Several model-flying clubs and school workshops keep asking us for a really small quadcopter to fly through video goggles. Their beginners fly in sports halls and over dry grass, they crash a lot, and they mend things themselves with plain machines: a hobby printer, a pillar drill, a soldering iron. Please design one in the 110 mm class. We'd sell about 40 a year, and it has to be cheap. We have printers, a laser, a router, a lathe, a small mill and a bench for circuit boards. The usual moulders, metal shops and hobby wholesalers will also deal with us.

It should fit a 150 x 150 x 60 mm space with the propellers turning and weigh under 70 g ready to fly. I want 0.08 hours in the air (just under five minutes), and full thrust of at least twice the weight with 5 g of extras on the nose. The clubs already own the cells and chargers, so use those: 3.7 V, 550 mAh flight packs, 60 x 18 mm and anything from 6.4 to 7 mm thick. A cap on the lead end makes them 63.5 mm long and 18.8 mm wide there. They have red two-pin JST RCY plugs, rated 3 A. Swapping a cell mustn't need tools. Video goes to their 5.8 GHz analogue goggles at no more than 25 mW, and their radios are 2.4 GHz.

A hard landing, say ten times its own weight, must do no harm. I'd also like it to survive a one-metre fall onto one corner. A club should be able to change a motor without soldering. And when someone sets it up from a laptop with the cell unplugged, the propellers must not be able to start.

---

**What 70 grams and one cell allow**

My parts estimate is 61 g, or 66 g (0.65 N) with the extras. Twice that is 1.3 N, so each of four rotors must pull at least 0.33 N. The time in the air leaves room: 16 W for 0.08 h takes 1.3 Wh of the cell's 3.7 V × 0.55 Ah = 2.0 Wh. Ten times the weight is 6.0 N, so I design landings for 6 N.

**Four direct rotors**

Brushless motors would last longer, but each needs a three-phase drive. A brushed coreless motor needs one transistor and a diode, which suits a cheap craft. I choose sealed 8.5 × 20 mm motors with 56 mm push-on propellers, giving 0.35 N each at 31,000 rpm.

The propeller needs 1.1 mN m there. The motor gives 4.5 mN m from rest and nothing at 46,000 rpm, so about 4.5 × (1 − 31/46) = 1.5 mN m remains at 31,000, before friction. No reducer is needed. Two bronze sleeves guide the 1 mm shaft, and a PTFE washer takes the thrust. Diagonal pairs turn the same way, so their torques cancel.

The motors stand on a 78 mm square, 110 mm across the diagonal. With the propellers turning, the craft spans 78 + 56 = 134 mm. Propellers of 76 mm would leave 2 mm between discs and span 154 mm, over the limit.

**Propellers on top, cell underneath**

The frame is a plate. Motors and propellers stand on its upper side; the flight board, cell and camera hang below, so the craft lands on its body and not on its blades. I draw it upside down, resting on its propeller hubs, so "above" from here on means away from the propellers.

The cell lies fore and aft. It slides in from the tail and stops against the camera holder. The lens looks 8 degrees up in flight, which levels the view when the nose is 8 degrees down.

**Rails instead of solid arms**

A solid arm 14.5 mm wide would cover 14.5 × 28 = 406 mm², 16% of a propeller's disc. Two rails of 2.2 mm cover about 5%. So the frame is an outline of four concave sweeps, 3 mm thick, round a 28 mm wide open bay. A motor with its propeller has 5.4 g, so a landing at ten times the weight loads its arm with 0.53 N, more than the thrust. If one rail took that over 41 mm, it would see 0.53 × 41 / 3.3 mm³ = 6.6 MPa, which is little for ABS. The front and rear rails are deepened to 4.4 mm in the middle.

Each motor sits in a slit cup bored 8.3 mm, which springs open on the 8.5 mm can. A lip sets the depth, and the slit passes the leads. Screwed clamps would add eight or more small parts. Thrust pulls the can out of its cup, against a grip that I estimate at 8 N or more, still to be tested with the can hot, as warm ABS creeps.

**Printed ABS at forty a year**

Moulds would never pay at this volume, and the clubs couldn't make spares. Laser-cut sheet would do for the plate but not for cups, posts or the camera's seat. Filament printing makes all five structural pieces. At full throttle a motor takes 3.7 × 2.2 = 8.1 W and delivers 3.6 W, so its can gets hot; that favours ABS over PLA. Each piece gets a flat side for the bed: the frame prints cups up, the tray deck down, the hood outer face down. The loop prints on edge, so its beads run round the cell. Motor bores and screw pilots are sized afterwards in jigs.

**A sandwich for the electronics**

The tray is a 26 × 48 mm deck, its outer face 7 mm from the frame. The 5.6 mm beneath it holds 1.5 mm foam, the 1.2 mm flight board and 2.9 mm for what stands on the board. Two foam pads carry the board and damp its gyro. Four tenons locate the tray and four 1.7 × 7 screws hold it. Two bands of insulating tape, 17 mm wide, close the sides and leave a 9 mm gap for the motor plugs, the USB socket and the boot button.

**Holding cells of two thicknesses**

A strap is cheap but gets lost. A closed loop stays on the craft, but its 7.4 mm opening is loose on a thin cell. So a 4 mm foam grip presses the cell against the loop's roof. A 7 mm cell squeezes it by 1.3 mm and a 6.4 mm cell by 0.7 mm. The loop's floor runs on to the tail as a saddle, which backs the cell when its cap hits the ground.

**The nose**

The camera, with its 25 mW transmitter, sits between two cheeks and sticks to foam under the holder's roof. A 2 mm hood is glued on that roof and takes the front of each landing. The holder's foot is clamped under the two front tray posts. The antenna has three brass lobes. Each uses about 50 mm of wire, against a wavelength of 300 / 5.8 = 52 mm.

**Leads and power**

Each motor's twisted pair runs along its arm and under the tape to a keyed plug. That is rated 2.5 A and carries 2.2 A at full throttle, but 6.7 A for a moment from rest. A rotor jammed in grass draws that until the firmware stops the motors, so this delay and the plug's heating have to be worked out. The two power leads are soldered to the board, and a printed comb on the rear rail pinches them. The leads of camera and receiver are soldered to it too. Sockets for them would carry 5 V and 3.3 V, and a motor plugged in there could run as soon as the cell or a USB lead is joined. USB feeds the 5 V rail through a diode and must never reach the motors' sockets. A step-up converter keeps camera and processor alive when the cell sags. The cell has no cut-off, because that would drop the craft from the air; buzzer, lamp and telemetry warn at 3.4 V instead.

**Building and mending**

Motors go into the frame first. The tray is built up with grip, loop, pads, board and receiver, the receiver's wires are soldered to the board, and the tray is set on the frame. The finished nose slides in from the front, and the four screws follow. The camera's leads are soldered to the board through the open bay. Then come the plugs, tape, propellers and cell. To change a motor, lift the tape over its leads, pull its plug and push out the can, with the cup backed up to spare the arm. The camera needs the front band off, two screws out and its two leads unsoldered. Changing the receiver takes an iron too.

**Check against the brief**

- 110 mm class: met, 110 mm between diagonal motors.
- Space of 150 × 150 × 60 mm: met, 134 × 134 mm with propellers turning and 52 mm high.
- Mass under 70 g: met by estimate at 61 g; to be weighed.
- Thrust: missed by estimate, and the rotors' pull is still to be tested. The four rotors add up to 1.4 / 0.65 = 2.2 times the weight with extras. But I estimate that 5 g on the nose puts the centre of mass 5 mm ahead of the rotors' middle. The front pair then carries 44 / 78 = 56%, and reaches its 0.70 N when the level craft pulls 1.24 N. That is 1.9 times the weight. Twice the weight would take 1.3 × 0.56 / 2 = 0.36 N from each front rotor, so stronger rotors or a cell set further back have to be worked out.
- 0.08 h: to be tested; it needs 63% of the cell.
- The clubs' cells, changed without tools: met, except for their plug. 18 × 7 mm slides into 18.5 × 7.4 mm, and the wider cap stays behind the loop. If a crash test shakes a 6.4 mm cell loose, the foam must be thicker. The plug would run over its rating: 3 A against about 4 A in hover and 9.4 A at full throttle. A rotor jammed at full throttle makes that 9.4 − 2.2 + 6.7 = 13.9 A, so craft and packs take an XT30 plug pair, rated 15 A, which costs the clubs some soldering and an adapter lead for each charger. Do they agree? Two jammed rotors would draw 18.4 A, too much for the XT30 as well, so the firmware must stop them in time.
- Goggles, 25 mW and radios: bands and power are met by the bought 5.8 GHz transmitter and 2.4 GHz receiver. Pairing with the clubs' radios, range and antenna are to be tested.
- Landing at 6 N: to be tested. Hood, loop and deck work out below 10 MPa; the camera holder and front rail have yet to be calculated.
- One-metre fall on a corner: missed. I estimate that an arm yields at 9 N on its motor. The fall brings 0.061 × 9.81 × 1 = 0.60 J, which would need about 130 mm of give, with the force rising evenly to 9 N. The frame is the spare to keep printed. Will the clubs accept that, or should I work out a tougher, heavier frame, with stronger rotors to lift it?
- Motor change without soldering: met if spare motors are supplied with their plugs crimped on.
- No start from a laptop: met, provided that the step-up converter passes nothing back to the cell's side, to be measured on the first board. USB feeds the 5 V rail alone, and the only sockets that a motor's plug fits are the motors' own, which only the cell feeds.
- Cheap: not costed; parts and labour for 40 craft must be priced before release. There is one custom board; the rest is prints, foam, wire and hobby parts.

The model that follows has no remedy yet for the thrust or the fall.

design.py (build123d, millimetres) builds the pieces and their assembly, and ends with product, the parts list, where each made piece names the folder of its shop programs. Its other words: bodies: what moves as one, the first standing still; joins: how the copies of a body hold; joints: a tree, each at 0 in the pose drawn; holds_by: the pair that keeps a setting, or hand, or load; stops: copies that meet at the end of a range; cables: drawn only; order: each copy with the way it comes from, and how far; show: about six seconds of the product at work; comes_out: pulls right out; in_place: wound, tied or threaded where it sits; yearly: how many are made in a year; spec: the ratings, loads, sizes and flows of such a product; drives: what moves each axis; tools: tool points with their payload; balances: it walks, flies, swims or balances. Part 1 of 2:

FILE: design.py
"""Micro FPV quadcopter, 110 mm class, lying on its propeller hubs: +z is down in flight, the nose is at -y."""
import math

from build123d import *


UP = (Align.CENTER, Align.CENTER, Align.MIN)
DOWN = (Align.CENTER, Align.CENTER, Align.MAX)
FIT = 0.3  # play of a print against its neighbour
LEAD_IN = 0.3

# Frame
MOTOR_PITCH = 78
PLATE_Z = 27.5  # the plate's flat face
PLATE_T = 3
ARM_W = 14.5
SWEEP_R = 38
RAIL_W = 2.2
BAY_W = 28
BAY_RAIL_L = 56
STRUT_W, STRUT_L = 4, 10
GUSSET_W, GUSSET_L, GUSSET_R, GUSSET_EDGE = 7.5, 9, 1.5, 3  # under the tray's posts
ROOT_R = 2  # blends each end rail into the bay
KEEL_H, KEEL_FULL, KEEL_END = 1.4, 16, 30  # deepens the end rails on the cups' side: its height, and the x where it tapers and ends
SEAT_W, SEAT_L = 4.6, 5.6  # under the tray's legs
COMB_W, COMB_Y, COMB_SLIT, COMB_DEEP = 7.6, 21.8, 1.3, 2  # its two slits pinch the power leads
SILL_W, SILL_L, SILL_Y = 17, 3, 22.2  # widens the front rail under the camera holder
CUP_D, CUP_H = 12.5, 10
CUP_BORE = 8.3  # the slit cup springs open on the 8.5 mm can
CUP_SLOT = 4.5
CUP_LEAD_IN_L, CUP_LEAD_IN_ANGLE = 1.5, 15
LIP_D, LIP_T = 7.5, 1.2  # stops the motor

# Coreless motor 8.5 x 20, sold sealed
MOTOR_D, MOTOR_L = 8.5, 20
CAN_WALL = 0.35
NOSE_D, NOSE_H = 3, 0.5
SHAFT_D, SHAFT_OUT, SHAFT_L = 1, 5, 24
SHAFT_PLAY = 0.04
TUBE_D, TUBE_L = 2.6, 15
BUSH_D, BUSH_L = 2, 1.6
MAGNET_D, MAGNET_L = 6.2, 13
COIL_D, COIL_BORE, COIL_L = 7.4, 6.6, 14
WASHER_T, END_PLAY = 0.2, 0.1
COIL_HUB_T = 1
COMMUTATOR_D, COMMUTATOR_L = 1.8, 2.4
CAP_L, CAP_FLANGE, CAP_FLOOR, CAP_ROOM_D = 3.6, 0.6, 1.4, 6.6
STAKE_W, STAKE_DEEP = 1.2, 0.6  # notches in the end cap's rim, where the can is staked
BRUSH_T, BRUSH_W, BRUSH_L, BRUSH_ROOT = 0.2, 0.8, 3, 2.4
LEAD_D, LEAD_PITCH, TWIST_R = 0.8, 4.4, 0.5
TWISTS = {1: 2, -1: 2.5}  # of a pair along its arm, by the motor's spin
LANE_X, LANE_Z = 13.7, 1.4  # the inner lead's way between the tray and the tape
CROSS_Y = 18.4  # a clockwise motor's pair takes a last half twist under the tape
RUN_IN_GAP = [(34.6, 34.6, 0.1), (29, 30, 0), (22, 26.6, 0.4), (16.8, 25.2, 1.2), (14.4, 20.8, 1.2)]  # a pair's way along its arm: x, y, height over the plate
RUN_ON_RAIL = [(34.6, 35, 0.4), (28.5, 33.2, 0.8), (22.5, 31, 1.1), (17, 27.4, 1.1), (14.4, 20.8, 1.2)]
MOTOR_Z = PLATE_Z - LIP_T - MOTOR_L  # the can's front face
TUBE_END = NOSE_H - TUBE_L
COIL_HUB_Z = TUBE_END - WASHER_T - END_PLAY

# Propeller
PROP_D, PROP_PITCH = 56, 24
HUB_D, HUB_H, HUB_TIP_D, HUB_LEAD_IN = 4.6, 5.5, 2.2, 0.3
HUB_BORE = 0.97  # as sold for a 1 mm shaft; pushed on with the motor's end cap backed up
BLADE_Z, BLADE_ROOT_ANGLE, BLADE_CAMBER = 2.2, 33, 0.06
BLADE = [(1.2, 3.2, 0.9), (4, 5.6, 0.7), (8, 7.3, 0.6), (13, 8.2, 0.55), (18, 8.1, 0.5), (22, 7.2, 0.45),
         (25, 5.6, 0.4), (26.8, 3.8, 0.35), (27.6, 2.3, 0.3), (PROP_D / 2, 0.8, 0.2)]  # radius, chord, thickness

# Tray over the flight board
DECK_Z = 34.5
DECK_W, DECK_L, DECK_T = 26, 48, 1.4
POST_D = 4
POST_X, POST_Y = (DECK_W - POST_D) / 2, (DECK_L - POST_D) / 2
POST_H = DECK_Z - PLATE_Z
FOOT_T = 1.6  # the camera holder's foot
SKIRT_T, SKIRT_H = 1.6, 4.6  # stiffen the deck, inside the tape bands and across its tail
LEG_Y, LEG_L = 9, 5  # four legs carry the deck beside the loop
TENON_L, TENON_H = 3, 2  # on each leg: locate the tray in the frame
SCREW_D, SCREW_L, SCREW_TIP_D, SCREW_TIP_L = 1.7, 7, 0.3, 1.4  # thread-forming, through the frame into each post
SCREW_HEAD_D, SCREW_HEAD_H, SCREW_CROWN_R = 3.2, 1.4, 0.55
SCREW_CROSS_L, SCREW_CROSS_W, SCREW_CROSS_DEEP = 1.7, 0.4, 0.8
SCREW_HOLE, SCREW_SINK_D, PILOT_D = 2, 3.6, 1.3
SCREW_Z = PLATE_Z - PLATE_T + SCREW_HEAD_H  # under its sunk head
PILOT_END = SCREW_Z + SCREW_L + 0.5
POSTS = [(-1, POST_H - FOOT_T), (1, POST_H)]  # end and height: the front pair stands on the camera holder's foot

# Battery loop and cell
LOOP_L, LOOP_WALL, LOOP_ROOF, LOOP_R, LOOP_LEAD_IN = 8.6, 1.6, 2, 0.6, 0.4
LOOP_OPENING_W, LOOP_OPENING_H = 18.5, 7.4
SADDLE_W, SADDLE_T, SADDLE_RAMP = 18, 1.9, 20  # the loop's floor runs on to the deck's tail and carries the cell in a landing
KEY_W = 2
GRIP_W, GRIP_L, GRIP_T = 15, 7.6, 4  # soft urethane foam, squeezed 1.3 by the cell and 0.7 by one 6.4 thick
GRIP_EDGE_T, GRIP_RAMP = 2.5, 30  # its bevelled rear edge lies under the cell's way
GRIP_Y, GRIP_SUNK = 0.55, 0.4  # its bed in the deck
CELL_W, CELL_T, CELL_L, CELL_R = 18, 7, 60, 1.6
CELL_Y = -26.5  # its front end
CELL_Z = DECK_Z + SADDLE_T + LOOP_OPENING_H - CELL_T / 2
CELL_CAP_L, CELL_CAP_LAP, CELL_CAP_WALL = 11.5, 8, 0.4
CELL_RIB_W, CELL_RIB_L, CELL_RIB_H = 3.4, 10.5, 0.8
TAB_ROOM_W, TAB_ROOM_H, TAB_ROOM_L = 15, 5, 2  # for the cell's tabs and their joints, under its cap
POWER_LEAD_D = 1.5
POWER_RUN = [(28.6, 18.7), (24.9, 20.1), (22.9, 23.1), (22.3, 25.3), (20.9, 27.9)]  # the leads' way round the rear rail and through the comb: y, z

# Power plug pair, XT30
PLUG_PITCH = 5
SOCKET_W, SOCKET_T, SOCKET_L, SOCKET_DEPTH = 10.2, 5.2, 14, 8
PLUG_W, PLUG_T, PLUG_L = 8.6, 3.6, 11.5
PLUG_AT, PLUG_SLANT = (5, 43.5, 30.5), 45  # the socket's mouth

# Flight board, receiver and their pads
BOARD_W, BOARD_L, BOARD_T, BOARD_CORNER = 22, 32.5, 1.2, 2
BOARD_Y = 4
PAD_T, PAD_R = 1.5, 1  # double-sided foam
BOARD_PAD_W, BOARD_PAD_L, BOARD_PAD_YS = 16, 5, (-13, 9.5)  # on the board, before and behind the parts on its back
BOARD_Z = DECK_Z - DECK_T - PAD_T  # its back
POWER_PITCH, POWER_PAD_Y, POWER_HOLE = 4, 14, 1.4
POWER_PADS = [(-PLUG_AT[0] - pole * POWER_PITCH / 2, POWER_PAD_Y) for pole in (1, -1)]  # plus, minus
USB_Y = -3.05  # an upright micro-B socket, in the gap between the tape bands
BUZZER_AT, BUZZER_W, BUZZER_H, BUZZER_PORT = (8, 8.6), 5, 2, 1  # on the board
RECEIVER_W, RECEIVER_L, RECEIVER_T, RECEIVER_Y = 15, 9, 0.8, -17.5
RECEIVER_PAD_W, RECEIVER_PAD_L = 13, 8
SIGNAL_LEAD_D, RECEIVER_LEAD_Y = 0.6, -19.2

# Keyed plugs and their sockets on the board, Molex Pico-EZmate 78171: pushed in square to the board, the leads leave flat
PIN_PITCH, HEADER_SIDE, HEADER_MOUTH, HEADER_BACK, HEADER_H = 1.2, 1.5, 2.5, 2, 1.4
HEADER_WALL, HEADER_FLOOR, MATED_H, EAR_L, ENTRY_Z, ENTRY_L = 0.6, 0.2, 1.6, 1, 0.9, 1
MOTOR_HEADER_X, MOTOR_HEADER_Y = 8.2, 2.7  # in the gap between the tape bands
FRONT_JOINT_Y, CAMERA_JOINT_X, RECEIVER_JOINT_X = -14.6, -4, 2.6  # on the board, where the camera's and the receiver's leads are soldered

# Tape bands
TAPE_W, TAPE_T, TAPE_Y = 17, 0.2, 13

# Camera; its sizes run from the middle of the lens on the case's front face
CAMERA_Y, CAMERA_Z, CAMERA_TILT = -39.9, 37.8, 8
CASE_W, CASE_DEEP, CASE_BOTTOM, CASE_TOP, CASE_WALL = 20, 10.2, -7, 9, 0.6
COLLAR_D, COLLAR_L = 9.6, 3.5
LENS_D, LENS_HEAD_L, LENS_OUT = 10.6, 3.4, 8
LENS_THREAD = 8  # M8 x 0.5
GLASS_D = 4.6
IMAGE_BOARD_Y, VIDEO_BOARD_Y, CAMERA_BOARD_T = 2.6, 7, 0.8
CAMERA_LEAD_Y = 8.4
CAMERA_PAD_W, CAMERA_PAD_L, CAMERA_PAD_T = 19, 10, 1  # double-sided foam between the camera and the holder's roof

# Camera holder and hood
CHEEK_Z = 29.8  # their lower edge
CHEEK_T, CHEEK_PLAY, CHEEK_R, CHEEK_EDGE_R = 1, 0.3, 2, 0.8
CHEEK_FRONT_GAP, CHEEK_REAR_GAP = 0.7, 3.2  # under the hood
HOLDER_WALL, ROOF_T = 1.2, 1
HOLDER_GAP = 14.6  # between the lips
SPINE_W, CELL_STOP_H, LEDGE_LEAD_IN = 15, 14, 1
TONGUE_L = 1.6  # stands between the tray's front posts
WIRE_GATE_X, WIRE_GATE_W, WIRE_GATE_H = -CAMERA_JOINT_X, 3, 1.8  # for the camera's leads
HOOD_Z, HOOD_T = CASE_TOP + CAMERA_PAD_T + ROOF_T, 2  # its underside, above the lens
PEG_D, PEG_L, PEG_PITCH = 2.2, 0.8, 11  # locate it on the roof
PEG_SLOT_L = 3.5  # one peg stands in a hole, the other in a slot that takes up the scatter of their pitch
HOOD_W, HOOD_L, HOOD_BACK = 21.4, 23.5, 11.3
HOOD_STRAIGHT, HORN_X, HORN_W = 10, 7, 2.6
NOTCH_DEEP, HORN_R, HOOD_R = 8.5, 1, 0.8

# Cloverleaf antenna, 5.8 GHz
STEM_Y, STEM_D, ANTENNA_Z = 8.7, 1.8, -19
FERRULE_D, FERRULE_L, PIN_D = 2.6, 1.2, 0.6
STEM_L = CASE_BOTTOM + 4 - ANTENNA_Z  # ends on the video board
LOBE_WIRE, LOBE_R, LOBE_BEND_R = 0.8, 14.2, 1.5
LOBE_ANGLE, LOBE_TILT, LOBE_TURN = 110, 52, -14
LOBE_OUT_START, LOBE_BACK_START = FERRULE_D / 2, 2.4  # where each leg is soldered, from the centre
LOBE_CORNER = math.degrees(math.asin(LOBE_BEND_R / (LOBE_R - LOBE_BEND_R)))
LOBE_LEG = (LOBE_R - LOBE_BEND_R) * math.cos(math.radians(LOBE_CORNER))
GLUE_D, GLUE_H, GLUE_REACH = 8, 6, 11.5

# name, side, end, spin seen from above in flight (1 anticlockwise), blade angle at rest
ROTORS = [("front right", 1, -1, 1, 46), ("rear right", 1, 1, -1, 37), ("rear left", -1, 1, 1, 20), ("front left", -1, -1, -1, 78)]

CAMERA = Location((0, CAMERA_Y, CAMERA_Z), (CAMERA_TILT, 0, 0))
ANTENNA = CAMERA * Location((0, STEM_Y, ANTENNA_Z))
LOBES = [Rot(0, 0, LOBE_TURN + 120 * k) * Rot(180 + LOBE_TILT, 0, 0) for k in range(3)]
BOARD = Location((0, BOARD_Y, BOARD_Z), (0, 180, 0))
PLUG = Location(PLUG_AT, (PLUG_SLANT - 90, 0, 0))
HOLDER_AT = Vector(0, -DECK_L / 2, PLATE_Z)
# The sockets on the board: x, y and the turn of the mouth from -y
MOTOR_HEADERS = [(-side * MOTOR_HEADER_X, end * MOTOR_HEADER_Y - BOARD_Y, -90 * side) for _, side, end, *_ in ROTORS]


def polar(radius, angle):
    return radius * math.cos(math.radians(angle)), radius * math.sin(math.radians(angle))


def cross_outline(inset):
    """Two crossed arms, joined by four concave sweeps."""
    with BuildSketch() as cross:
        for angle in (45, -45):
            SlotCenterToCenter(MOTOR_PITCH * math.sqrt(2), ARM_W - 2 * inset, rotation=angle)
        fillet(cross.vertices().sort_by_distance((0, 0, 0))[:4], SWEEP_R + inset)
    return cross.sketch


def make_frame():
    outside, inside = cross_outline(0), cross_outline(RAIL_W)
    cups = PolarLocations(MOTOR_PITCH / math.sqrt(2), 4, 45)
    mouth = CUP_BORE / 2 + CUP_LEAD_IN_L * math.tan(math.radians(CUP_LEAD_IN_ANGLE))
    with BuildPart() as frame:
        with BuildSketch(Plane.XY.offset(-PLATE_T)):  # keels of the two end rails
            add(outside)
            add(inside, mode=Mode.SUBTRACT)
            Rectangle(MOTOR_PITCH, 2 * POST_Y, mode=Mode.SUBTRACT)
        extrude(amount=-KEEL_H)
        with BuildSketch(Plane.XZ):
            Polygon((-KEEL_END, -PLATE_T), (-KEEL_FULL, -PLATE_T - KEEL_H), (KEEL_FULL, -PLATE_T - KEEL_H), (KEEL_END, -PLATE_T), align=None)
        extrude(amount=MOTOR_PITCH / 2, both=True, mode=Mode.INTERSECT)
        with BuildSketch() as plate:
            add(outside)
            add(inside, mode=Mode.SUBTRACT)
            with GridLocations(BAY_W + RAIL_W, 0, 2, 1):
                Rectangle(RAIL_W, BAY_RAIL_L)
            with GridLocations(BAY_W + RAIL_W + STRUT_L, 0, 2, 1):
                Rectangle(STRUT_L, STRUT_W)
            with GridLocations(2 * (POST_X - GUSSET_EDGE) + GUSSET_W, 2 * (POST_Y - GUSSET_EDGE) + GUSSET_L, 2, 2):
                RectangleRounded(GUSSET_W, GUSSET_L, GUSSET_R)
            with GridLocations(DECK_W - SKIRT_T, 2 * LEG_Y, 2, 2):
                Rectangle(SEAT_W, SEAT_L)
                Rectangle(SKIRT_T + FIT, TENON_L + FIT, mode=Mode.SUBTRACT)
            add(outside, mode=Mode.INTERSECT)
            fillet(plate.vertices().filter_by(lambda v: math.isclose(abs(v.X), BAY_W / 2 + RAIL_W) and abs(v.Y) > POST_Y), ROOT_R)
        extrude(amount=-PLATE_T)
        with BuildSketch():  # sill on the front rail, comb on the rear one
            with Locations((0, -SILL_Y)):
                Rectangle(SILL_W, SILL_L, align=(Align.CENTER, Align.MAX))
            with Locations((PLUG_AT[0], COMB_Y)):
                Rectangle(COMB_W, COMB_DEEP + RAIL_W, align=(Align.CENTER, Align.MIN))
                with GridLocations(POWER_PITCH, 0, 2, 1):
                    SlotOverall(2 * COMB_DEEP, COMB_SLIT, rotation=90, mode=Mode.SUBTRACT)
        extrude(amount=-PLATE_T - KEEL_H)
        with BuildSketch(Plane.XY.offset(SCREW_Z - PLATE_Z)):
            with GridLocations(2 * POST_X, 2 * POST_Y, 2, 2):
                Circle(SCREW_SINK_D / 2)
        extrude(amount=-PLATE_T, mode=Mode.SUBTRACT)
        with GridLocations(2 * POST_X, 2 * POST_Y, 2, 2):
            Hole(SCREW_HOLE / 2)
        with cups:
            Cylinder(CUP_D / 2, CUP_H, align=DOWN)
            Cone(LIP_D / 2, CUP_BORE / 2, LIP_T, align=DOWN, mode=Mode.SUBTRACT)
            with Locations((0, 0, -LIP_T)):
                Cylinder(CUP_BORE / 2, CUP_H, align=DOWN, mode=Mode.SUBTRACT)
            with Locations((0, 0, -CUP_H)):
                Cone(mouth, CUP_BORE / 2, CUP_LEAD_IN_L, align=UP, mode=Mode.SUBTRACT)
            with Locations((-CUP_D / 2, 0, 0)):  # passes the leads and lets the cup spring
                Box(CUP_D, CUP_SLOT, CUP_H, align=DOWN, mode=Mode.SUBTRACT)
    return frame.part


def make_tray():
    skirt = POST_Y - POST_D / 2 - LEG_Y
    with BuildPart() as tray:
        with BuildSketch():
            RectangleRounded(DECK_W, DECK_L, POST_D / 2)
        extrude(amount=-POST_H)
        with BuildSketch(Plane.XY.offset(-DECK_T)) as room:  # leaves four posts
            Rectangle(2 * DECK_W, DECK_L - 2 * POST_D)
            Rectangle(DECK_W - 2 * POST_D, 2 * DECK_L)
            fillet(room.vertices().sort_by_distance((0, 0, 0))[:4], POST_D / 2 - 0.5)
        extrude(amount=-POST_H, mode=Mode.SUBTRACT)
        with Locations((0, -POST_Y, -POST_H)):  # takes the camera holder's foot
            Box(DECK_W, POST_D, FOOT_T, align=UP, mode=Mode.SUBTRACT)
        with BuildSketch(Plane.XY.offset(-DECK_T)):
            with GridLocations(DECK_W - SKIRT_T, 2 * LEG_Y + skirt, 2, 2):
                Rectangle(SKIRT_T, skirt)
            with Locations((0, (DECK_L - SKIRT_T) / 2)):
                Rectangle(DECK_W - 2 * POST_D, SKIRT_T)
        extrude(amount=DECK_T - SKIRT_H)
        with GridLocations(DECK_W - SKIRT_T, 2 * LEG_Y, 2, 2):
            Box(SKIRT_T, LEG_L, POST_H, align=DOWN)
            Box(SKIRT_T, TENON_L, POST_H + TENON_H, align=DOWN)
        chamfer(tray.edges().group_by(Axis.Z)[0], LEAD_IN)
        with GridLocations(LOOP_OPENING_W, 0, 2, 1):  # take the loop's keys
            Box(KEY_W + FIT, LOOP_L + FIT, DECK_T, align=DOWN, mode=Mode.SUBTRACT)
        with Locations((0, GRIP_Y, 0)):
            Box(GRIP_W + FIT, GRIP_L + FIT, GRIP_SUNK, align=DOWN, mode=Mode.SUBTRACT)
        with BuildSketch(Plane.XY.offset(PILOT_END - DECK_Z)):
            with GridLocations(2 * POST_X, 2 * POST_Y, 2, 2):
                Circle(PILOT_D / 2)
        extrude(amount=-POST_H, mode=Mode.SUBTRACT)
    return tray.part


def make_battery_loop():
    high = SADDLE_T + LOOP_OPENING_H + LOOP_ROOF
    tail, crest = DECK_L / 2, TAPE_Y + TAPE_W / 2
    with BuildPart() as loop:
        with BuildSketch(Plane.XZ) as ring:
            Rectangle(LOOP_OPENING_W + 2 * LOOP_WALL, high, align=(Align.CENTER, Align.MIN))
            fillet(ring.vertices().group_by(Axis.Y)[-1], LOOP_R)
            with Locations((0, SADDLE_T + LOOP_OPENING_H / 2)):
                RectangleRounded(LOOP_OPENING_W, LOOP_OPENING_H, LOOP_R, mode=Mode.SUBTRACT)
            with GridLocations(LOOP_OPENING_W, 0, 2, 1):
                Rectangle(KEY_W, DECK_T - FIT, align=(Align.CENTER, Align.MAX))
        extrude(amount=LOOP_L / 2, both=True)
        chamfer(loop.faces().sort_by(Axis.Y)[-1].inner_wires()[0].edges(), LOOP_LEAD_IN)
        with BuildSketch(Plane.YZ):  # saddle, with the ramp that leads the cell in
            Polygon((0, 0), (tail, 0), (tail, SADDLE_T - (tail - crest) * math.tan(math.radians(SADDLE_RAMP))), (crest, SADDLE_T), (0, SADDLE_T), align=None)
        extrude(amount=SADDLE_W / 2, both=True)
        with Locations((0, GRIP_Y, 0)):  # shuts the foam in on four sides
            Box(GRIP_W + FIT, GRIP_L + FIT, GRIP_T, align=UP, mode=Mode.SUBTRACT)
    return loop.part


def make_camera_holder():
    camera = Plane(Pos(-HOLDER_AT) * CAMERA)
    wide = CASE_W + 2 * CHEEK_PLAY
    front, back = -FIT - CHEEK_T, CASE_DEEP + FIT + HOLDER_WALL
    below = CASE_BOTTOM - 5
    stop, root = CELL_Y - HOLDER_AT.Y, camera.from_local_coords((0, CASE_DEEP, 0)).Y
    ledge = POST_H + SADDLE_T + TAPE_T
    with BuildPart() as holder:
        with BuildSketch(Plane(camera.origin, x_dir=camera.y_dir, z_dir=(1, 0, 0))) as cheek:
            Polygon((front, below), (back, below), (back, HOOD_Z - CHEEK_REAR_GAP), (front, HOOD_Z - CHEEK_FRONT_GAP), align=None)
            fillet(cheek.vertices().group_by(Axis.X)[-1].sort_by(Axis.Y)[-1], CHEEK_R)
        extrude(amount=wide / 2 + CHEEK_T, both=True)
        with BuildSketch(camera):  # the lips and the middle of the back carry the roof
            with Locations((0, front + CHEEK_T / 2)):
                Rectangle(wide, CHEEK_T)
            with Locations((0, back - HOLDER_WALL / 2)):
                Rectangle(HOLDER_GAP, HOLDER_WALL)
        extrude(amount=HOOD_Z)
        upright = holder.edges().filter_by(Axis((0, 0, 0), camera.z_dir))
        fillet(upright.filter_by(lambda e: abs(e.center().X) > wide / 2 + FIT).sort_by(Axis.Y)[:2], CHEEK_EDGE_R)
        split(bisect_by=Plane.XY.offset(CHEEK_Z - PLATE_Z), keep=Keep.TOP)
        with BuildSketch(Plane.YZ):  # stands on the front rail, bears on the deck's edge, and stops and carries the cell's nose
            Polygon((root, 0), (0, 0), (0, ledge - LEDGE_LEAD_IN), (-LEDGE_LEAD_IN, ledge), (stop, ledge), (stop, CELL_STOP_H), (root, CELL_STOP_H), align=None)
        extrude(amount=SPINE_W / 2, both=True)
        Box(DECK_W - 2 * POST_D - FIT, TONGUE_L, POST_H - DECK_T - FIT, align=(Align.CENTER, Align.MIN, Align.MIN))
        chamfer(holder.faces().sort_by(Axis.Y)[-1].edges().filter_by(lambda e: e.center().Z > FOOT_T), LEAD_IN)
        with BuildSketch():  # foot, clamped between the frame and the front posts
            with Locations((0, POST_D / 2)):
                SlotOverall(DECK_W, POST_D)
            Polygon((-SPINE_W / 2, stop), (SPINE_W / 2, stop), (POST_X, 0), (POST_X, POST_D / 2), (-POST_X, POST_D / 2), (-POST_X, 0), align=None)
            with Locations((-POST_X, POST_D / 2), (POST_X, POST_D / 2)):
                Circle(SCREW_HOLE / 2, mode=Mode.SUBTRACT)
        extrude(amount=FOOT_T)
        with Locations((WIRE_GATE_X, 0, 0)):
            Box(WIRE_GATE_W, -2 * root, WIRE_GATE_H, align=UP, mode=Mode.SUBTRACT)
        with BuildSketch(camera):  # open at the foot, where the camera slides in with its antenna and leads
            with Locations((0, CASE_DEEP / 2)):
                Rectangle(wide, CASE_DEEP + 2 * FIT)
            Rectangle(HOLDER_GAP, CASE_DEEP)  # passes the lens
        extrude(amount=2 * HOOD_Z, both=True, mode=Mode.SUBTRACT)
        with BuildSketch(camera.offset(HOOD_Z)):  # roof: the hood is glued on it, and the camera sticks under it
            with Locations((0, front)):
                Rectangle(CAMERA_PAD_W, back - HOLDER_WALL - front, align=(Align.CENTER, Align.MIN))
            with Locations((-PEG_PITCH / 2, CASE_DEEP / 2)):
                Circle((PEG_D + FIT) / 2, mode=Mode.SUBTRACT)
            with Locations((PEG_PITCH / 2, CASE_DEEP / 2)):
                SlotOverall(PEG_SLOT_L, PEG_D + FIT, mode=Mode.SUBTRACT)
        extrude(amount=-ROOF_T)
    return holder.part


def make_hood():
    shoulder, tip = HOOD_BACK - HOOD_STRAIGHT, HOOD_BACK - HOOD_L
    with BuildPart() as hood:
        with BuildSketch() as plan:
            with BuildLine():
                Polyline((0, HOOD_BACK), (HOOD_W / 2, HOOD_BACK), (HOOD_W / 2, shoulder))
                TangentArc((HOOD_W / 2, shoulder), (HORN_X + HORN_W / 2, tip), tangent=(0, -1))
                Line((HORN_X + HORN_W / 2, tip), (HORN_X - HORN_W / 2, tip))
                EllipticalCenterArc((0, tip), HORN_X - HORN_W / 2, NOTCH_DEEP, 0, arc_size=90)
                mirror(about=Plane.YZ)
            make_face()
            fillet(plan.vertices().group_by(Axis.Y)[0], HORN_R)
            fillet(plan.vertices().group_by(Axis.Y)[-1].filter_by(lambda v: abs(v.X) > HORN_X), HOOD_R)
        extrude(amount=HOOD_T)
        with Locations((-PEG_PITCH / 2, CASE_DEEP / 2, 0), (PEG_PITCH / 2, CASE_DEEP / 2, 0)):
            Cylinder(PEG_D / 2, PEG_L, align=DOWN)
        chamfer(hood.edges().group_by(Axis.Z)[0], LEAD_IN)
    return hood.part


def make_antenna_lobe():
    with BuildPart() as lobe:
        with BuildLine():
            leg = Line((LOBE_OUT_START, 0), (LOBE_LEG, 0))
            corner = JernArc(leg @ 1, leg % 1, LOBE_BEND_R, 90 + LOBE_CORNER)
            bow = JernArc(corner @ 1, corner % 1, LOBE_R, LOBE_ANGLE - 2 * LOBE_CORNER)
            corner = JernArc(bow @ 1, bow % 1, LOBE_BEND_R, 90 + LOBE_CORNER)
            Line(corner @ 1, polar(LOBE_BACK_START, LOBE_ANGLE))
        with BuildSketch(Plane.YZ.offset(LOBE_OUT_START)):
            Circle(LOBE_WIRE / 2)
        sweep()
    return lobe.part


def foam_pad(wide, long, thick):
    with BuildPart() as pad:
        with BuildSketch():
            RectangleRounded(wide, long, PAD_R)
        extrude(amount=thick)
    return pad.part


def make_board_pad():
    return foam_pad(BOARD_PAD_W, BOARD_PAD_L, PAD_T)


def make_receiver_pad():
    return foam_pad(RECEIVER_PAD_W, RECEIVER_PAD_L, PAD_T)


def make_camera_pad():
    return foam_pad(CAMERA_PAD_W, CAMERA_PAD_L, CAMERA_PAD_T)


def make_cell_grip():
    with BuildPart() as grip:
        add(foam_pad(GRIP_W, GRIP_L, GRIP_T))
        with Locations(Location((0, GRIP_L / 2, GRIP_EDGE_T), (-GRIP_RAMP, 0, 0))):
            Box(GRIP_W, GRIP_L, GRIP_T, align=UP, mode=Mode.SUBTRACT)
    return grip.part


def make_flight_board():
    with BuildPart() as board:
        with BuildSketch() as plan:
            Rectangle(BOARD_W, BOARD_L)
            chamfer(plan.vertices(), BOARD_CORNER)
            with Locations(*POWER_PADS):
                Circle(POWER_HOLE / 2, mode=Mode.SUBTRACT)
        extrude(amount=BOARD_T)
    return board.part


def make_buzzer():
    with BuildPart() as buzzer:
        with BuildSketch():
            RectangleRounded(BUZZER_W, BUZZER_W, BUZZER_PORT / 2)
        extrude(amount=BUZZER_H)
        with Locations((0, 0, BUZZER_H)):
            Hole(BUZZER_PORT / 2, BUZZER_H / 2)
    return buzzer.part


def header_width(pins):
    return (pins - 1) * PIN_PITCH + 2 * HEADER_SIDE


def plug_outline(pins):
    """A plug from above; the two ears at its back key it and take the pull of the leads."""
    with BuildSketch() as outline:
        with Locations((0, HEADER_BACK - HEADER_WALL)):
            Rectangle(header_width(pins) - 2 * HEADER_WALL, HEADER_MOUTH + HEADER_BACK - HEADER_WALL, align=(Align.CENTER, Align.MAX))
            Rectangle(header_width(pins), EAR_L, align=(Align.CENTER, Align.MAX))
    return outline.sketch


def lead_socket(pins):
    outline = plug_outline(pins)
    with BuildPart() as socket:
        with Locations((0, HEADER_BACK, 0)):
            Box(header_width(pins), HEADER_MOUTH + HEADER_BACK, HEADER_H, align=(Align.CENTER, Align.MAX, Align.MIN))
        extrude(Pos(0, 0, HEADER_FLOOR) * outline, amount=HEADER_H, mode=Mode.SUBTRACT)
    return socket.part


def lead_plug(pins):
    outline = plug_outline(pins)
    with BuildPart() as plug:
        extrude(Pos(0, 0, HEADER_FLOOR) * outline, amount=MATED_H - HEADER_FLOOR)
        chamfer(plug.edges().group_by(Axis.Z)[0], HEADER_FLOOR / 2)
        with BuildSketch(Plane.XZ.offset(HEADER_MOUTH)):
            with Locations((0, ENTRY_Z)):
                with GridLocations(PIN_PITCH, 0, pins, 1):
                    Circle(LEAD_D / 2 + 0.05)
        extrude(amount=-ENTRY_L, mode=Mode.SUBTRACT)
    return plug.part


def make_lead_socket():
    return lead_socket(2)


def make_lead_plug():
    return lead_plug(2)


def tape_band(*over):
    """Wound round the bay and the deck, and over these corners of what lies on the deck."""
    rail = BAY_W / 2 + RAIL_W
    half = [(rail, -PLATE_T), (rail, 0), (DECK_W / 2, POST_H), *over]
    with BuildPart() as band:
        with BuildSketch(Plane.XZ):
            inside = Polygon(*half, *[(-x, z) for x, z in reversed(half)], align=None)
            offset(amount=TAPE_T)
            add(inside, mode=Mode.SUBTRACT)
        extrude(amount=TAPE_W / 2, both=True)
    return band.part


def make_tape_band():
    return tape_band()


def make_saddle_tape_band():
    return tape_band((SADDLE_W / 2, POST_H + SADDLE_T))


def make_tray_screw():
    with BuildPart() as screw:
        with BuildSketch(Plane.XZ) as section:
            Polygon((0, -SCREW_L), (SCREW_TIP_D / 2, -SCREW_L), (SCREW_D / 2, SCREW_TIP_L - SCREW_L), (SCREW_D / 2, 0),
                    (SCREW_HEAD_D / 2, 0), (SCREW_HEAD_D / 2, SCREW_HEAD_H), (0, SCREW_HEAD_H), align=None)
            fillet(section.vertices().group_by(Axis.Y)[-1].sort_by(Axis.X)[-1], SCREW_CROWN_R)
        revolve(axis=Axis.Z)
        with BuildSketch(Plane.XY.offset(SCREW_HEAD_H)):
            Rectangle(SCREW_CROSS_L, SCREW_CROSS_W)
            Rectangle(SCREW_CROSS_W, SCREW_CROSS_L)
        extrude(amount=-SCREW_CROSS_DEEP, mode=Mode.SUBTRACT)
    return screw.part


def sleeve(outer, bore, top, long):
    with BuildPart() as part:
        with BuildSketch(Plane.XY.offset(top)):
            Circle(outer / 2)
            Circle(bore / 2, mode=Mode.SUBTRACT)
        extrude(amount=-long)
    return part.part


def make_motor_can():
    with BuildPart() as can:
        Cylinder(MOTOR_D / 2, MOTOR_L - CAP_FLANGE, align=DOWN)
        fillet(can.edges().group_by(Axis.Z)[-1], 0.4)
        Cylinder(NOSE_D / 2, NOSE_H, align=UP)
        with Locations((0, 0, -CAN_WALL)):
            Cylinder(MOTOR_D / 2 - CAN_WALL, MOTOR_L, align=DOWN, mode=Mode.SUBTRACT)
        Cylinder(TUBE_D / 2, -TUBE_END, align=DOWN)  # bearing tube
        Hole(BUSH_D / 2)
    return can.part


def make_motor_magnet():
    return sleeve(MAGNET_D, TUBE_D, TUBE_END + MAGNET_L, MAGNET_L)


def make_motor_bush():
    return sleeve(BUSH_D, SHAFT_D + SHAFT_PLAY, 0, BUSH_L)


def make_motor_thrust_washer():
    return sleeve(BUSH_D, SHAFT_D, COIL_HUB_Z + WASHER_T, WASHER_T)


def make_motor_coil():
    return sleeve(COIL_D, COIL_BORE, COIL_HUB_Z - COIL_HUB_T + COIL_L, COIL_L)


def make_motor_commutator():
    with BuildPart() as commutator:
        with Locations((0, 0, COIL_HUB_Z)):
            Cylinder(COIL_BORE / 2, COIL_HUB_T, align=DOWN)
            Cylinder(COMMUTATOR_D / 2, COIL_HUB_T + COMMUTATOR_L, align=DOWN)
            Hole(SHAFT_D / 2)
    return commutator.part


def make_motor_shaft():
    with BuildPart() as shaft:
        with Locations((0, 0, SHAFT_OUT)):
            Cylinder(SHAFT_D / 2, SHAFT_L, align=DOWN)
        chamfer(shaft.edges().group_by(Axis.Z)[-1], 0.1)
    return shaft.part


def make_motor_end_cap():
    with BuildPart() as cap:
        with Locations((0, 0, -MOTOR_L)):
            Cylinder(MOTOR_D / 2 - 0.05, CAP_FLANGE, align=UP)
            Cylinder(MOTOR_D / 2 - CAN_WALL, CAP_L, align=UP)
            with GridLocations(0, LEAD_PITCH, 1, 2):
                Cylinder(LEAD_D / 2 + 0.1, CAP_FLANGE, align=UP, mode=Mode.SUBTRACT)
            with PolarLocations(3, 2, 135, 180):
                Cylinder(0.45, CAP_FLANGE, align=UP, mode=Mode.SUBTRACT)
            with PolarLocations(MOTOR_D / 2, 4):
                Box(2 * STAKE_DEEP, STAKE_W, CAP_FLANGE, align=UP, mode=Mode.SUBTRACT)
        with Locations((0, 0, CAP_FLOOR - MOTOR_L)):
            Cylinder(CAP_ROOM_D / 2, CAP_L, align=UP, mode=Mode.SUBTRACT)
            Cylinder((SHAFT_D + SHAFT_PLAY) / 2, 0.5, align=DOWN, mode=Mode.SUBTRACT)  # takes the shaft's end
    return cap.part


def make_motor_brush():
    with BuildPart() as brush:
        with BuildSketch(Plane.YZ.offset(COMMUTATOR_D / 2)):
            with Locations((BRUSH_ROOT, CAP_FLOOR - MOTOR_L)):
                Rectangle(BRUSH_W, 2 * BRUSH_W, align=(Align.MAX, Align.MIN))
                with Locations((0, BRUSH_W)):
                    Rectangle(BRUSH_L, BRUSH_W, align=(Align.MAX, Align.MIN))
        extrude(amount=BRUSH_T)
    return brush.part


def propeller(hand):
    """Thrust along +z; hand 1 turns anticlockwise about it."""
    with BuildPart() as blade:
        for radius, chord, thick in BLADE:
            angle = min(math.degrees(math.atan(PROP_PITCH / (2 * math.pi * radius))), BLADE_ROOT_ANGLE)
            with BuildSketch(Plane.YZ.offset(radius)):
                with Locations(Location((0, BLADE_Z), hand * angle)):
                    with BuildSketch(mode=Mode.PRIVATE) as section:
                        with BuildLine():
                            ThreePointArc((-chord / 2, 0), (0, BLADE_CAMBER * chord + thick / 2), (chord / 2, 0))
                            ThreePointArc((chord / 2, 0), (0, BLADE_CAMBER * chord - thick / 2), (-chord / 2, 0))
                        make_face()
                    add(section.sketch)
        loft()
    with BuildPart() as prop:
        with BuildSketch(Plane.XZ):
            with BuildLine():
                Polyline((HUB_TIP_D / 2, HUB_H), (0, HUB_H), (0, 0), (HUB_D / 2, 0), (HUB_D / 2, BLADE_Z))
                TangentArc((HUB_D / 2, BLADE_Z), (HUB_TIP_D / 2, HUB_H), tangent=(0, 1))
            make_face()
        revolve(axis=Axis.Z)
        with PolarLocations(0, 2):
            add(blade.part)
        Cylinder(HUB_BORE / 2, SHAFT_OUT - (MOTOR_Z - HUB_H), align=UP, mode=Mode.SUBTRACT)
        Cone(HUB_BORE / 2 + HUB_LEAD_IN, HUB_BORE / 2, HUB_LEAD_IN, align=UP, mode=Mode.SUBTRACT)
    return prop.part


def make_propeller_ccw():
    return propeller(1)


def make_propeller_cw():
    return propeller(-1)


def make_cell():
    with BuildPart() as cell:
        with BuildSketch(Plane.XZ):
            RectangleRounded(CELL_W, CELL_T, CELL_R)
        extrude(amount=-CELL_L)
        fillet(cell.faces().sort_by(Axis.Y)[0].edges(), 0.8)
        with Locations((0, CELL_L / 2, CELL_T / 2 - CELL_R - 0.1)):  # edges of the folded seams
            with GridLocations(CELL_W, 0, 2, 1):
                Box(0.3, CELL_L, 0.2, align=DOWN, mode=Mode.SUBTRACT)
    return cell.part


def make_cell_cap():
    with BuildPart() as cap:
        with BuildSketch(Plane.XZ):
            RectangleRounded(CELL_W + 2 * CELL_CAP_WALL, CELL_T + CELL_CAP_WALL, 0.8)
        extrude(amount=-CELL_CAP_L)
        fillet(cap.faces().sort_by(Axis.Y)[-1].edges(), 0.5)
        with Locations((0, 0.4, CELL_T / 2)):
            Box(CELL_RIB_W, CELL_RIB_L, CELL_RIB_H + CELL_CAP_WALL / 2, align=(Align.CENTER, Align.MIN, Align.MIN))
        with BuildSketch(Plane.XZ):
            RectangleRounded(CELL_W, CELL_T, CELL_R)
        extrude(amount=-CELL_CAP_LAP, mode=Mode.SUBTRACT)
        with Locations((0, CELL_CAP_LAP + TAB_ROOM_L / 2, 0)):
            Box(TAB_ROOM_W, TAB_ROOM_L, TAB_ROOM_H, mode=Mode.SUBTRACT)
    return cap.part


def make_power_socket():
    with BuildPart() as socket:
        with BuildSketch():
            RectangleRounded(SOCKET_W, SOCKET_T, 0.4)
        extrude(amount=-SOCKET_L)
        Box(PLUG_W, PLUG_T, SOCKET_DEPTH, align=DOWN, mode=Mode.SUBTRACT)
        with Locations((0, 0, -SOCKET_L)):
            with GridLocations(PLUG_PITCH, 0, 2, 1):
                Box(1.8, 1.8, 1, align=UP, mode=Mode.SUBTRACT)
    return socket.part


def make_power_plug():
    out = PLUG_L - SOCKET_DEPTH
    with BuildPart() as plug:
        with Locations((0, 0, out)):
            Box(PLUG_W, PLUG_T, PLUG_L, align=DOWN)
            Box(SOCKET_W - 0.6, SOCKET_T - 0.6, out / 2, align=DOWN)  # finger grip
            with GridLocations(PLUG_PITCH, 0, 2, 1):
                Box(1.8, 1.8, 1, align=DOWN, mode=Mode.SUBTRACT)
    return plug.part


def make_receiver():
    with BuildPart() as receiver:
        Box(RECEIVER_W, RECEIVER_L, RECEIVER_T, align=UP)
        with Locations((4, 1.5, RECEIVER_T), (-2.5, 1.5, RECEIVER_T)):  # radio and decoder
            Box(4, 4, 0.9, align=UP)
    return receiver.part


def across_camera(y):
    """A plane square to the lens, facing forward."""
    return Plane.XZ.offset(-y)


def make_camera_case():
    high, middle = CASE_TOP - CASE_BOTTOM, (CASE_TOP + CASE_BOTTOM) / 2
    with BuildPart() as case:
        with Locations((0, CASE_DEEP / 2, middle)):
            Box(CASE_W, CASE_DEEP, high)
            fillet(case.edges().filter_by(Axis.Y), 0.8)
            Box(CASE_W - 2 * CASE_WALL, CASE_DEEP - 2 * CASE_WALL, high - 2 * CASE_WALL, mode=Mode.SUBTRACT)
        with BuildSketch(across_camera(IMAGE_BOARD_Y)):  # lens holder
            Circle(COLLAR_D / 2)
        extrude(amount=IMAGE_BOARD_Y + COLLAR_L)
        with BuildSketch(across_camera(IMAGE_BOARD_Y)):
            Circle(LENS_THREAD / 2)
        extrude(amount=IMAGE_BOARD_Y + COLLAR_L, mode=Mode.SUBTRACT)
        with Locations((0, STEM_Y, CASE_BOTTOM)):
            Cylinder(STEM_D / 2, CASE_WALL, align=UP, mode=Mode.SUBTRACT)
        with Locations((-CASE_W / 4, CASE_DEEP / 2, CASE_BOTTOM)):  # channel button
            Cylinder(1, 0.6, align=DOWN)
        with BuildSketch(Plane.XY.offset(CASE_BOTTOM)):
            with Locations((WIRE_GATE_X, CAMERA_LEAD_Y)):
                SlotOverall(2.6, 1.2)
        extrude(amount=CASE_WALL, mode=Mode.SUBTRACT)
    return case.part


def camera_board(y, part_w, part_h, part_t, part_z):
    with BuildPart() as board:
        with BuildSketch(across_camera(y)):
            with Locations((0, (CASE_TOP + CASE_BOTTOM) / 2)):
                Rectangle(CASE_W - 2 * CASE_WALL, CASE_TOP - CASE_BOTTOM - 2 * CASE_WALL)
        extrude(amount=-CAMERA_BOARD_T)
        with BuildSketch(across_camera(y)):
            with Locations((0, part_z)):
                Rectangle(part_w, part_h)
        extrude(amount=part_t)
    return board.part


def make_image_board():
    return camera_board(IMAGE_BOARD_Y, 5, 5, 0.8, 0)  # with the sensor


def make_video_board():
    return camera_board(VIDEO_BOARD_Y, 14, 11, 2, 2)  # with the transmitter's shield


def make_lens_barrel():
    neck = LENS_HEAD_L - LENS_OUT
    with BuildPart() as barrel:
        with BuildSketch():
            Polygon((GLASS_D / 2, 0), (GLASS_D / 2, 0.9 - LENS_OUT), (LENS_D / 2 - 1, 0.3 - LENS_OUT), (LENS_D / 2 - 0.9, -LENS_OUT),
                    (LENS_D / 2 - 0.3, -LENS_OUT), (LENS_D / 2, 0.3 - LENS_OUT), (LENS_D / 2, neck), (LENS_THREAD / 2, neck), (LENS_THREAD / 2, 0), align=None)
        revolve(axis=Axis.Y)
    return barrel.part


def make_lens_glass():
    with BuildPart() as glass:
        with BuildSketch():
            with BuildLine():
                Polyline((0, 0.3 - LENS_OUT), (0, -1), (GLASS_D / 2, -1), (GLASS_D / 2, 1 - LENS_OUT))
                TangentArc((0, 0.3 - LENS_OUT), (GLASS_D / 2, 1 - LENS_OUT), tangent=(1, 0))
            make_face()
        revolve(axis=Axis.Y)
    return glass.part


def make_antenna_stem():
    with BuildPart() as stem:
        Cylinder(STEM_D / 2, STEM_L, align=UP)
        Cylinder(FERRULE_D / 2, FERRULE_L)
        Hole(PIN_D / 2)
    return stem.part


def make_antenna_pin():
    """The coaxial line's core, with the bead of solder that takes the three returning legs."""
    leg = (LOBES[0] * Pos(*polar(1, LOBE_ANGLE))).position
    out, down = math.hypot(leg.X, leg.Y), -leg.Z
    rim = [(LOBE_BACK_START * out + s * down, s * out - LOBE_BACK_START * down) for s in (LOBE_WIRE / 2, -LOBE_WIRE)]
    with BuildPart() as pin:
        with BuildSketch(Plane.XZ):
            Polygon((0, STEM_L), (0, rim[1][1]), rim[1], rim[0], (PIN_D / 2, rim[0][1]), (PIN_D / 2, STEM_L), align=None)
        revolve(axis=Axis.Z)
    return pin.part


def make_antenna_glue():
    inside = [make_antenna_stem(), make_antenna_pin(), *[place * make_antenna_lobe() for place in LOBES]]
    with BuildPart() as glue:
        with BuildSketch(Plane.XZ):
            with BuildLine():
                Spline((STEM_D, 1.6), (GLUE_D / 2 - 0.6, -1), (GLUE_D / 2, 2 - GLUE_H), (GLUE_D / 4, -GLUE_H))
                Polyline((GLUE_D / 4, -GLUE_H), (0, -GLUE_H), (0, 1.6), (STEM_D, 1.6))
            make_face()
        revolve(axis=Axis.Z)
        with Locations(*[place * Rot(0, 0, LOBE_ANGLE) * Location((2, 0, 0), (0, 90, 0)) for place in LOBES]):
            Cone(2.4, 0.8, GLUE_REACH - 2, align=UP)
        for part in inside:
            add(part, mode=Mode.SUBTRACT)
    return glue.part


def motor_place(side, end):
    """Shaft toward the floor, +x along the arm toward the centre."""
    return Pos(side * MOTOR_PITCH / 2, end * MOTOR_PITCH / 2, MOTOR_Z) * Rot(0, 0, math.degrees(math.atan2(-end, -side))) * Rot(180, 0, 0)


def prop_place(side, end, angle):
    return Pos(side * MOTOR_PITCH / 2, end * MOTOR_PITCH / 2, HUB_H) * Rot(0, 0, angle) * Rot(180, 0, 0)


def header_place(x, y, turn):
    return BOARD * Location((x, y, BOARD_T), (0, 0, turn))

if __name__ == "__main__":
    motors = [motor_place(side, end) for _, side, end, *_ in ROTORS]
    props = [prop_place(side, end, angle) for _, side, end, _, angle in ROTORS]
    can, magnet, bush, cap, brush = make_motor_can(), make_motor_magnet(), make_motor_bush(), make_motor_end_cap(), make_motor_brush()
    shaft, coil, commutator, washer = make_motor_shaft(), make_motor_coil(), make_motor_commutator(), make_motor_thrust_washer()
    ccw, cw, lobe, screw = make_propeller_ccw(), make_propeller_cw(), make_antenna_lobe(), make_tray_screw()
    headers = [header_place(*spot) for spot in MOTOR_HEADERS]
    socket, plug, pad = make_lead_socket(), make_lead_plug(), make_board_pad()
    assembly = Compound(children=[
        Location((0, 0, PLATE_Z)) * make_frame(),  # Frame-1
        Location((0, 0, DECK_Z)) * make_tray(),  # Tray-1
        *[Location((side * POST_X, end * POST_Y, SCREW_Z), (180, 0, 0)) * screw for _, side, end, *_ in ROTORS],  # Tray screw
        Location((0, 0, DECK_Z)) * make_battery_loop(),  # Battery loop-1
        Location(HOLDER_AT) * make_camera_holder(),  # Camera holder-1
        CAMERA * Location((0, 0, HOOD_Z)) * make_hood(),  # Hood-1
        CAMERA * Location((0, CASE_DEEP / 2, CASE_TOP)) * make_camera_pad(),  # Camera pad-1
        BOARD * make_flight_board(),  # Flight board-1
        BOARD * Location((*BUZZER_AT, BOARD_T)) * make_buzzer(),  # Buzzer-1
        *[place * socket for place in headers],  # Lead socket
        *[place * plug for place in headers],  # Lead plug
        *[Location((0, BOARD_Y + y, BOARD_Z)) * pad for y in BOARD_PAD_YS],  # Board pad
        Location((0, RECEIVER_Y, BOARD_Z), (0, 180, 0)) * make_receiver(),  # Receiver-1
        Location((0, RECEIVER_Y, BOARD_Z)) * make_receiver_pad(),  # Receiver pad-1
        Location((0, -TAPE_Y, PLATE_Z)) * make_tape_band(),  # Tape band-1
        Location((0, TAPE_Y, PLATE_Z)) * make_saddle_tape_band(),  # Saddle tape band-1
        *[place * can for place in motors],  # Motor can
        *[place * magnet for place in motors],  # Motor magnet
        *[place * Pos(0, 0, z) * bush for place in motors for z in (NOSE_H, TUBE_END + BUSH_L)],  # Motor bush
        *[place * cap for place in motors[0::2]],  # Motor end cap CCW
        *[place * cap for place in motors[1::2]],  # Motor end cap CW
        *[place * Rot(0, 0, turn) * brush for place in motors for turn in (0, 180)],  # Motor brush
        *[place * shaft for place in motors],  # Motor shaft
        *[place * coil for place in motors],  # Motor coil
        *[place * commutator for place in motors],  # Motor commutator
        *[place * washer for place in motors],  # Motor thrust washer
        *[place * ccw for place in props[0::2]],  # Propeller CCW
        *[place * cw for place in props[1::2]],  # Propeller CW
        CAMERA * make_camera_case(),  # Camera case-1
        CAMERA * make_image_board(),  # Image board-1
        CAMERA * make_video_board(),  # Video board-1
        CAMERA * make_lens_barrel(),  # Lens barrel-1
        CAMERA * make_lens_glass(),  # Lens glass-1
        ANTENNA * make_antenna_stem(),  # Antenna stem-1
        ANTENNA * make_antenna_pin(),  # Antenna pin-1
        *[ANTENNA * place * lobe for place in LOBES],  # Antenna lobe
        ANTENNA * make_antenna_glue(),  # Antenna glue-1
        Location((0, GRIP_Y, DECK_Z - GRIP_SUNK)) * make_cell_grip(),  # Cell grip-1
        Location((0, CELL_Y, CELL_Z)) * make_cell(),  # Cell-1
        Location((0, CELL_Y + CELL_L - CELL_CAP_LAP, CELL_Z)) * make_cell_cap(),  # Cell cap-1
        PLUG * make_power_socket(),  # Power socket-1
        PLUG * make_power_plug(),  # Power plug-1
    ])


def on(place, x, y, z):
    return (place * Pos(x, y, z)).position


def cable(d, finish, points, on_battery=0):
    """A lead through these points, each with the way it runs there; so many of the first move with the battery."""
    points = [Vector(p) for p in points]
    legs = [(b - a).normalized() for a, b in zip(points, points[1:])]
    ways = [legs[0], *[(a + b).normalized() for a, b in zip(legs, legs[1:])], legs[-1]]
    return {"d": d, "finish": finish, "through": [["battery" if n < on_battery else "frame", [round(v, 2) for v in p], [round(v, 3) for v in w]]
                                                  for n, (p, w) in enumerate(zip(points, ways))]}


def entry(header, across, out=-ENTRY_L):
    """A point in line with one of a plug's leads, so far out from its mouth."""
    return on(header_place(*header), across, -HEADER_MOUTH - out, ENTRY_Z)


def motor_leads(side, end, spin, header):
    """One twisted pair: from the end cap through the cup's slot, along the arm, under the tape and into its plug, plus on pin 1."""
    def spot(x, y, above):
        return Vector(side * x, end * y, PLATE_Z + above)

    twists = TWISTS[spin]
    corner, steps = MOTOR_PITCH / 2, round(8 * twists)
    run = Edge.make_spline([spot(*p) for p in (RUN_ON_RAIL if (side, end) == (1, -1) else RUN_IN_GAP)])
    colours = ("white pvc", "black pvc") if spin > 0 else ("red pvc", "blue pvc")
    leads = []
    for pole, colour in zip((1, -1), colours):
        across = Vector(side, -end, 0).normalized() * pole * spin
        points = [spot(corner, corner, -LIP_T) + across * LEAD_PITCH / 2, spot(corner - 1.4, corner - 1.4, 0.1) + across * 1.5]
        for k in range(steps + 1):
            level = (run % (k / steps)).cross(Vector(0, 0, -side * end)).normalized()
            aside, above = polar(pole * spin * TWIST_R, 360 * twists * k / steps)
            points.append(run @ (k / steps) + level * aside + Vector(0, 0, above))
        if spin < 0:
            points.append(spot(LANE_X + TWIST_R, CROSS_Y, LANE_Z + pole * TWIST_R))
        pin = -pole * PIN_PITCH / 2
        mouth = entry(header, pin, 0)
        lane = LANE_X + (pole * spin + 1) * TWIST_R
        radius = lane - abs(mouth.X)
        points.append(spot(lane, TAPE_Y + 3, LANE_Z))
        points += [mouth + Vector(side * x, end * (radius - y), 0) for x, y in (polar(radius, angle) for angle in (0, 30, 60, 90))]
        leads.append(cable(LEAD_D, colour, [*points, entry(header, pin)]))
    return leads


def power_leads():
    """From the cell's cap to the plug, and from the socket round the rear rail and through the comb to the board."""
    rear, leads = CELL_Y + CELL_L - CELL_CAP_LAP + CELL_CAP_L, []
    bows = ([(-5, rear, 42.6), (-3.5, 41.5, 43.3), (0.4, 45.6, 43), (4.8, 48.4, 39.5)], [(-3, rear, 42.6), (-2.6, 41, 45), (-1.8, 46, 44.6), (1, 49.5, 40)])
    for pole, colour, bow, pad in zip((1, -1), ("red silicone", "black silicone"), bows, POWER_PADS):
        x, out = pole * PLUG_PITCH / 2, PLUG_L - SOCKET_DEPTH
        leads.append(cable(POWER_LEAD_D, colour, [*bow, on(PLUG, x, -0.6, out + 3), on(PLUG, x, 0, out - 1)], on_battery=len(bow)))
        land = on(BOARD, *pad, BOARD_T)
        leads.append(cable(POWER_LEAD_D, colour, [on(PLUG, x, 0, 1 - SOCKET_L), on(PLUG, x, -0.3, -SOCKET_L - 1.5), *[(land.X, y, z) for y, z in POWER_RUN], land]))
    return leads


def small_leads():
    """The camera's pair, the receiver's four wires and its 31 mm aerial."""
    leads, low = [], PLATE_Z + WIRE_GATE_H / 2
    dip = Vector(0, -2.2, -1.7)  # from each joint on the board back along its lead
    for pole, colour in zip((1, -1), ("red pvc", "black pvc")):
        x = WIRE_GATE_X + pole * PIN_PITCH / 2
        land = on(BOARD, -x, FRONT_JOINT_Y, BOARD_T)
        leads.append(cable(LEAD_D, colour, [on(CAMERA, x, CAMERA_LEAD_Y, CASE_BOTTOM + 1), on(CAMERA, x, CAMERA_LEAD_Y, CASE_BOTTOM - 0.8), (x, -29.5, 29.3), (x, -27.4, low),
                                           (x, -23, low), (x, -18.5, low), land + dip, land]))
    for n, colour in enumerate(("red pvc", "black pvc", "yellow pvc", "green pvc")):
        land = on(BOARD, RECEIVER_JOINT_X + (n - 1.5) * PIN_PITCH, FRONT_JOINT_Y, BOARD_T)
        start = Vector(land.X, RECEIVER_LEAD_Y, BOARD_Z - RECEIVER_T)
        arch = [start + Vector(0, y, z) for y, z in ((0, 0), (0.6, -1.6), (2.4, -2.4), (4.6, -1.9))]
        leads.append(cable(SIGNAL_LEAD_D, colour, [*arch, land + dip, land]))
    root = Vector(-RECEIVER_W / 2 + 0.5, RECEIVER_Y + 3, BOARD_Z - RECEIVER_T)  # the aerial lies on the tape, away from the board's copper
    leads.append(cable(SIGNAL_LEAD_D, "grey pvc", [root + Vector(0, y, z) for y, z in ((0, 0), (0.3, -2.6), (1.6, -4.9), (4.4, -5.8), (10, -5.8), (28, -5.8))]))
    return leads


def printed(folder):
    return {"folder": folder, "material": "ABS", "finish": "black plastic"}


def part_of(unit, material, finish, grams, **more):
    return {"bought": unit, "material": material, "finish": finish, "grams": grams, **more}


def motor_copies(n):
    """The standing and the turning parts of motor n."""
    pairs = [f"Motor {part}-{k}" for part in ("bush", "brush") for k in (2 * n - 1, 2 * n)]
    cap = f"Motor end cap {'CCW' if n % 2 else 'CW'}-{(n + 1) // 2}"
    return ([f"Motor can-{n}", f"Motor magnet-{n}", cap, *pairs],
            [f"Motor {part}-{n}" for part in ("shaft", "coil", "commutator", "thrust washer")])


MOTOR = "brushed coreless motor 8520, 1 mm shaft, 3.7 V 2.2 A, 46000 rpm"  # two clockwise and two anticlockwise under one name
VIDEO = "FPV camera with 5.8 GHz 25 mW transmitter, 120 degrees, 2.5 to 5 V, 230 mA"
CELL = "lithium polymer pouch cell 701860, 3.7 V, 550 mAh, 30C flight pack, leads"
XT30 = "XT30 connector pair, 2 pins, 5 mm pitch, 15 A"
EZMATE = "Molex Pico-EZmate connector pair, 2 pins, 1.2 mm pitch, 2.5 A"
TAPE = "PVC insulating tape 17 x 0.2, black"
NAMES = [rotor[0] for rotor in ROTORS]
PROPS = ["Propeller CCW-1", "Propeller CW-1", "Propeller CCW-2", "Propeller CW-2"]
CAMERA_COPIES = ["Camera case-1", "Image board-1", "Video board-1", "Lens barrel-1", "Lens glass-1", "Antenna stem-1", "Antenna pin-1"]
CELL_COPIES = ["Cell-1", "Cell cap-1"]
BAND_COPIES = ["Tape band-1", "Saddle tape band-1"]
PAD_COPIES = ["Board pad-1", "Board pad-2"]
SOCKET_COPIES = [f"Lead socket-{n}" for n in range(1, 5)]
PLUG_COPIES = [f"Lead plug-{n}" for n in range(1, 5)]
LOBE_COPIES = [f"Antenna lobe-{n}" for n in (1, 2, 3)]
CAMERA_DOWN = [0, *polar(1, CAMERA_TILT - 90)]
CAMERA_UP = [-v for v in CAMERA_DOWN]
FULL_RPM, FULL_TORQUE, PEAK_TORQUE = 31000, 0.0011, 0.0045  # at 2.2 A; from rest, at 6.7 A
FULL_THRUST, LANDING = 0.35, 6  # newtons: one rotor; a landing at ten times the weight
FLIGHT = [((180, 180, 180, 180), 0.8), ((1080, 1080, 1080, 1080), 1.4), ((720, 1080, 1080, 720), 1), ((720, 720, 1080, 1080), 1),
          ((1080, 720, 1080, 720), 1), ((540, 540, 540, 540), 1)]

product = {
    "name": "3D-printed micro FPV quadcopter",
    "yearly": 40,
    "pieces": {
        "Frame": printed("frame"),
        "Tray": printed("tray"),
        "Battery loop": printed("battery_loop"),
        "Camera holder": printed("camera_holder"),
        "Hood": printed("hood"),
        "Flight board": {"folder": "flight_board", "material": "FR4", "finish": "black plastic"},
        "Board pad": {"folder": "board_pad", "material": "foam", "finish": "black foam"},
        "Receiver pad": {"folder": "receiver_pad", "material": "foam", "finish": "black foam"},
        "Camera pad": {"folder": "camera_pad", "material": "foam", "finish": "white foam"},
        "Cell grip": {"folder": "cell_grip", "material": "foam", "finish": "black foam"},
        "Antenna lobe": {"folder": "antenna_lobe", "material": "brass C260", "finish": "brass"},
        "Motor can": part_of(MOTOR, "steel, nickel plated", "nickel", 1.7),
        "Motor magnet": part_of(MOTOR, "neodymium magnet", "nickel", 2.35),
        "Motor bush": part_of(MOTOR, "sintered bronze", "bronze", 0.03),
        "Motor end cap CCW": part_of(MOTOR, "PA6", "white plastic", 0.12),
        "Motor end cap CW": part_of(MOTOR, "PA6", "#4a4e5a plastic", 0.12),
        "Motor brush": part_of(MOTOR, "silver palladium", "silver", 0.006),
        "Motor shaft": part_of(MOTOR, "stainless steel 420, hardened", "steel", 0.15),
        "Motor coil": part_of(MOTOR, "enamelled copper", "copper", 0.65),
        "Motor commutator": part_of(MOTOR, "plated segments in resin", "brass", 0.07),
        "Motor thrust washer": part_of(MOTOR, "PTFE", "white plastic", 0.001),
        "Propeller CCW": part_of("push-on propeller 56 mm, two blades, 1 mm shaft, anticlockwise", "PC", "clear", 0.25),
        "Propeller CW": part_of("push-on propeller 56 mm, two blades, 1 mm shaft, clockwise", "PC", "clear", 0.25),
        "Camera case": part_of(VIDEO, "ABS", "black plastic", 0.9),
        "Image board": part_of(VIDEO, "FR4", "green plastic", 0.7),
        "Video board": part_of(VIDEO, "FR4", "green plastic", 1.3),
        "Lens barrel": part_of(VIDEO, "PC", "black plastic", 0.5),
        "Lens glass": part_of(VIDEO, "glass", "black glass", 0.3),
        "Antenna stem": part_of(VIDEO, "tinned copper", "tin", 0.2),
        "Antenna pin": part_of(VIDEO, "tinned copper", "tin", 0.05),
        "Antenna glue": part_of("clear epoxy resin", "resin", "clear", 0.4),
        "Receiver": part_of("2.4 GHz micro receiver module, serial output and telemetry input, 3.3 V, 60 mA", "FR4", "blue plastic", 0.8),
        "Tape band": part_of(TAPE, "PVC", "black plastic", 0.35, flexible=True),
        "Saddle tape band": part_of(TAPE, "PVC", "black plastic", 0.35, flexible=True),
        "Tray screw": {"bought": f"TAPPING {SCREW_D}x{SCREW_L}", "finish": "blackened steel"},
        "Buzzer": part_of("surface-mount magnetic buzzer 5 x 5 x 2, 3 V, 75 dB", "LCP", "black plastic", 0.1),
        "Lead socket": part_of(EZMATE, "LCP", "black plastic", 0.03),
        "Lead plug": part_of(EZMATE, "LCP", "black plastic", 0.02),
        "Cell": part_of(CELL, "foil pouch, lithium polymer", "silver foil", 13.5),
        "Cell cap": part_of(CELL, "ABS", "black plastic", 0.5),
        "Power socket": part_of(XT30, "PA6", "#e8b818 plastic", 1.2),
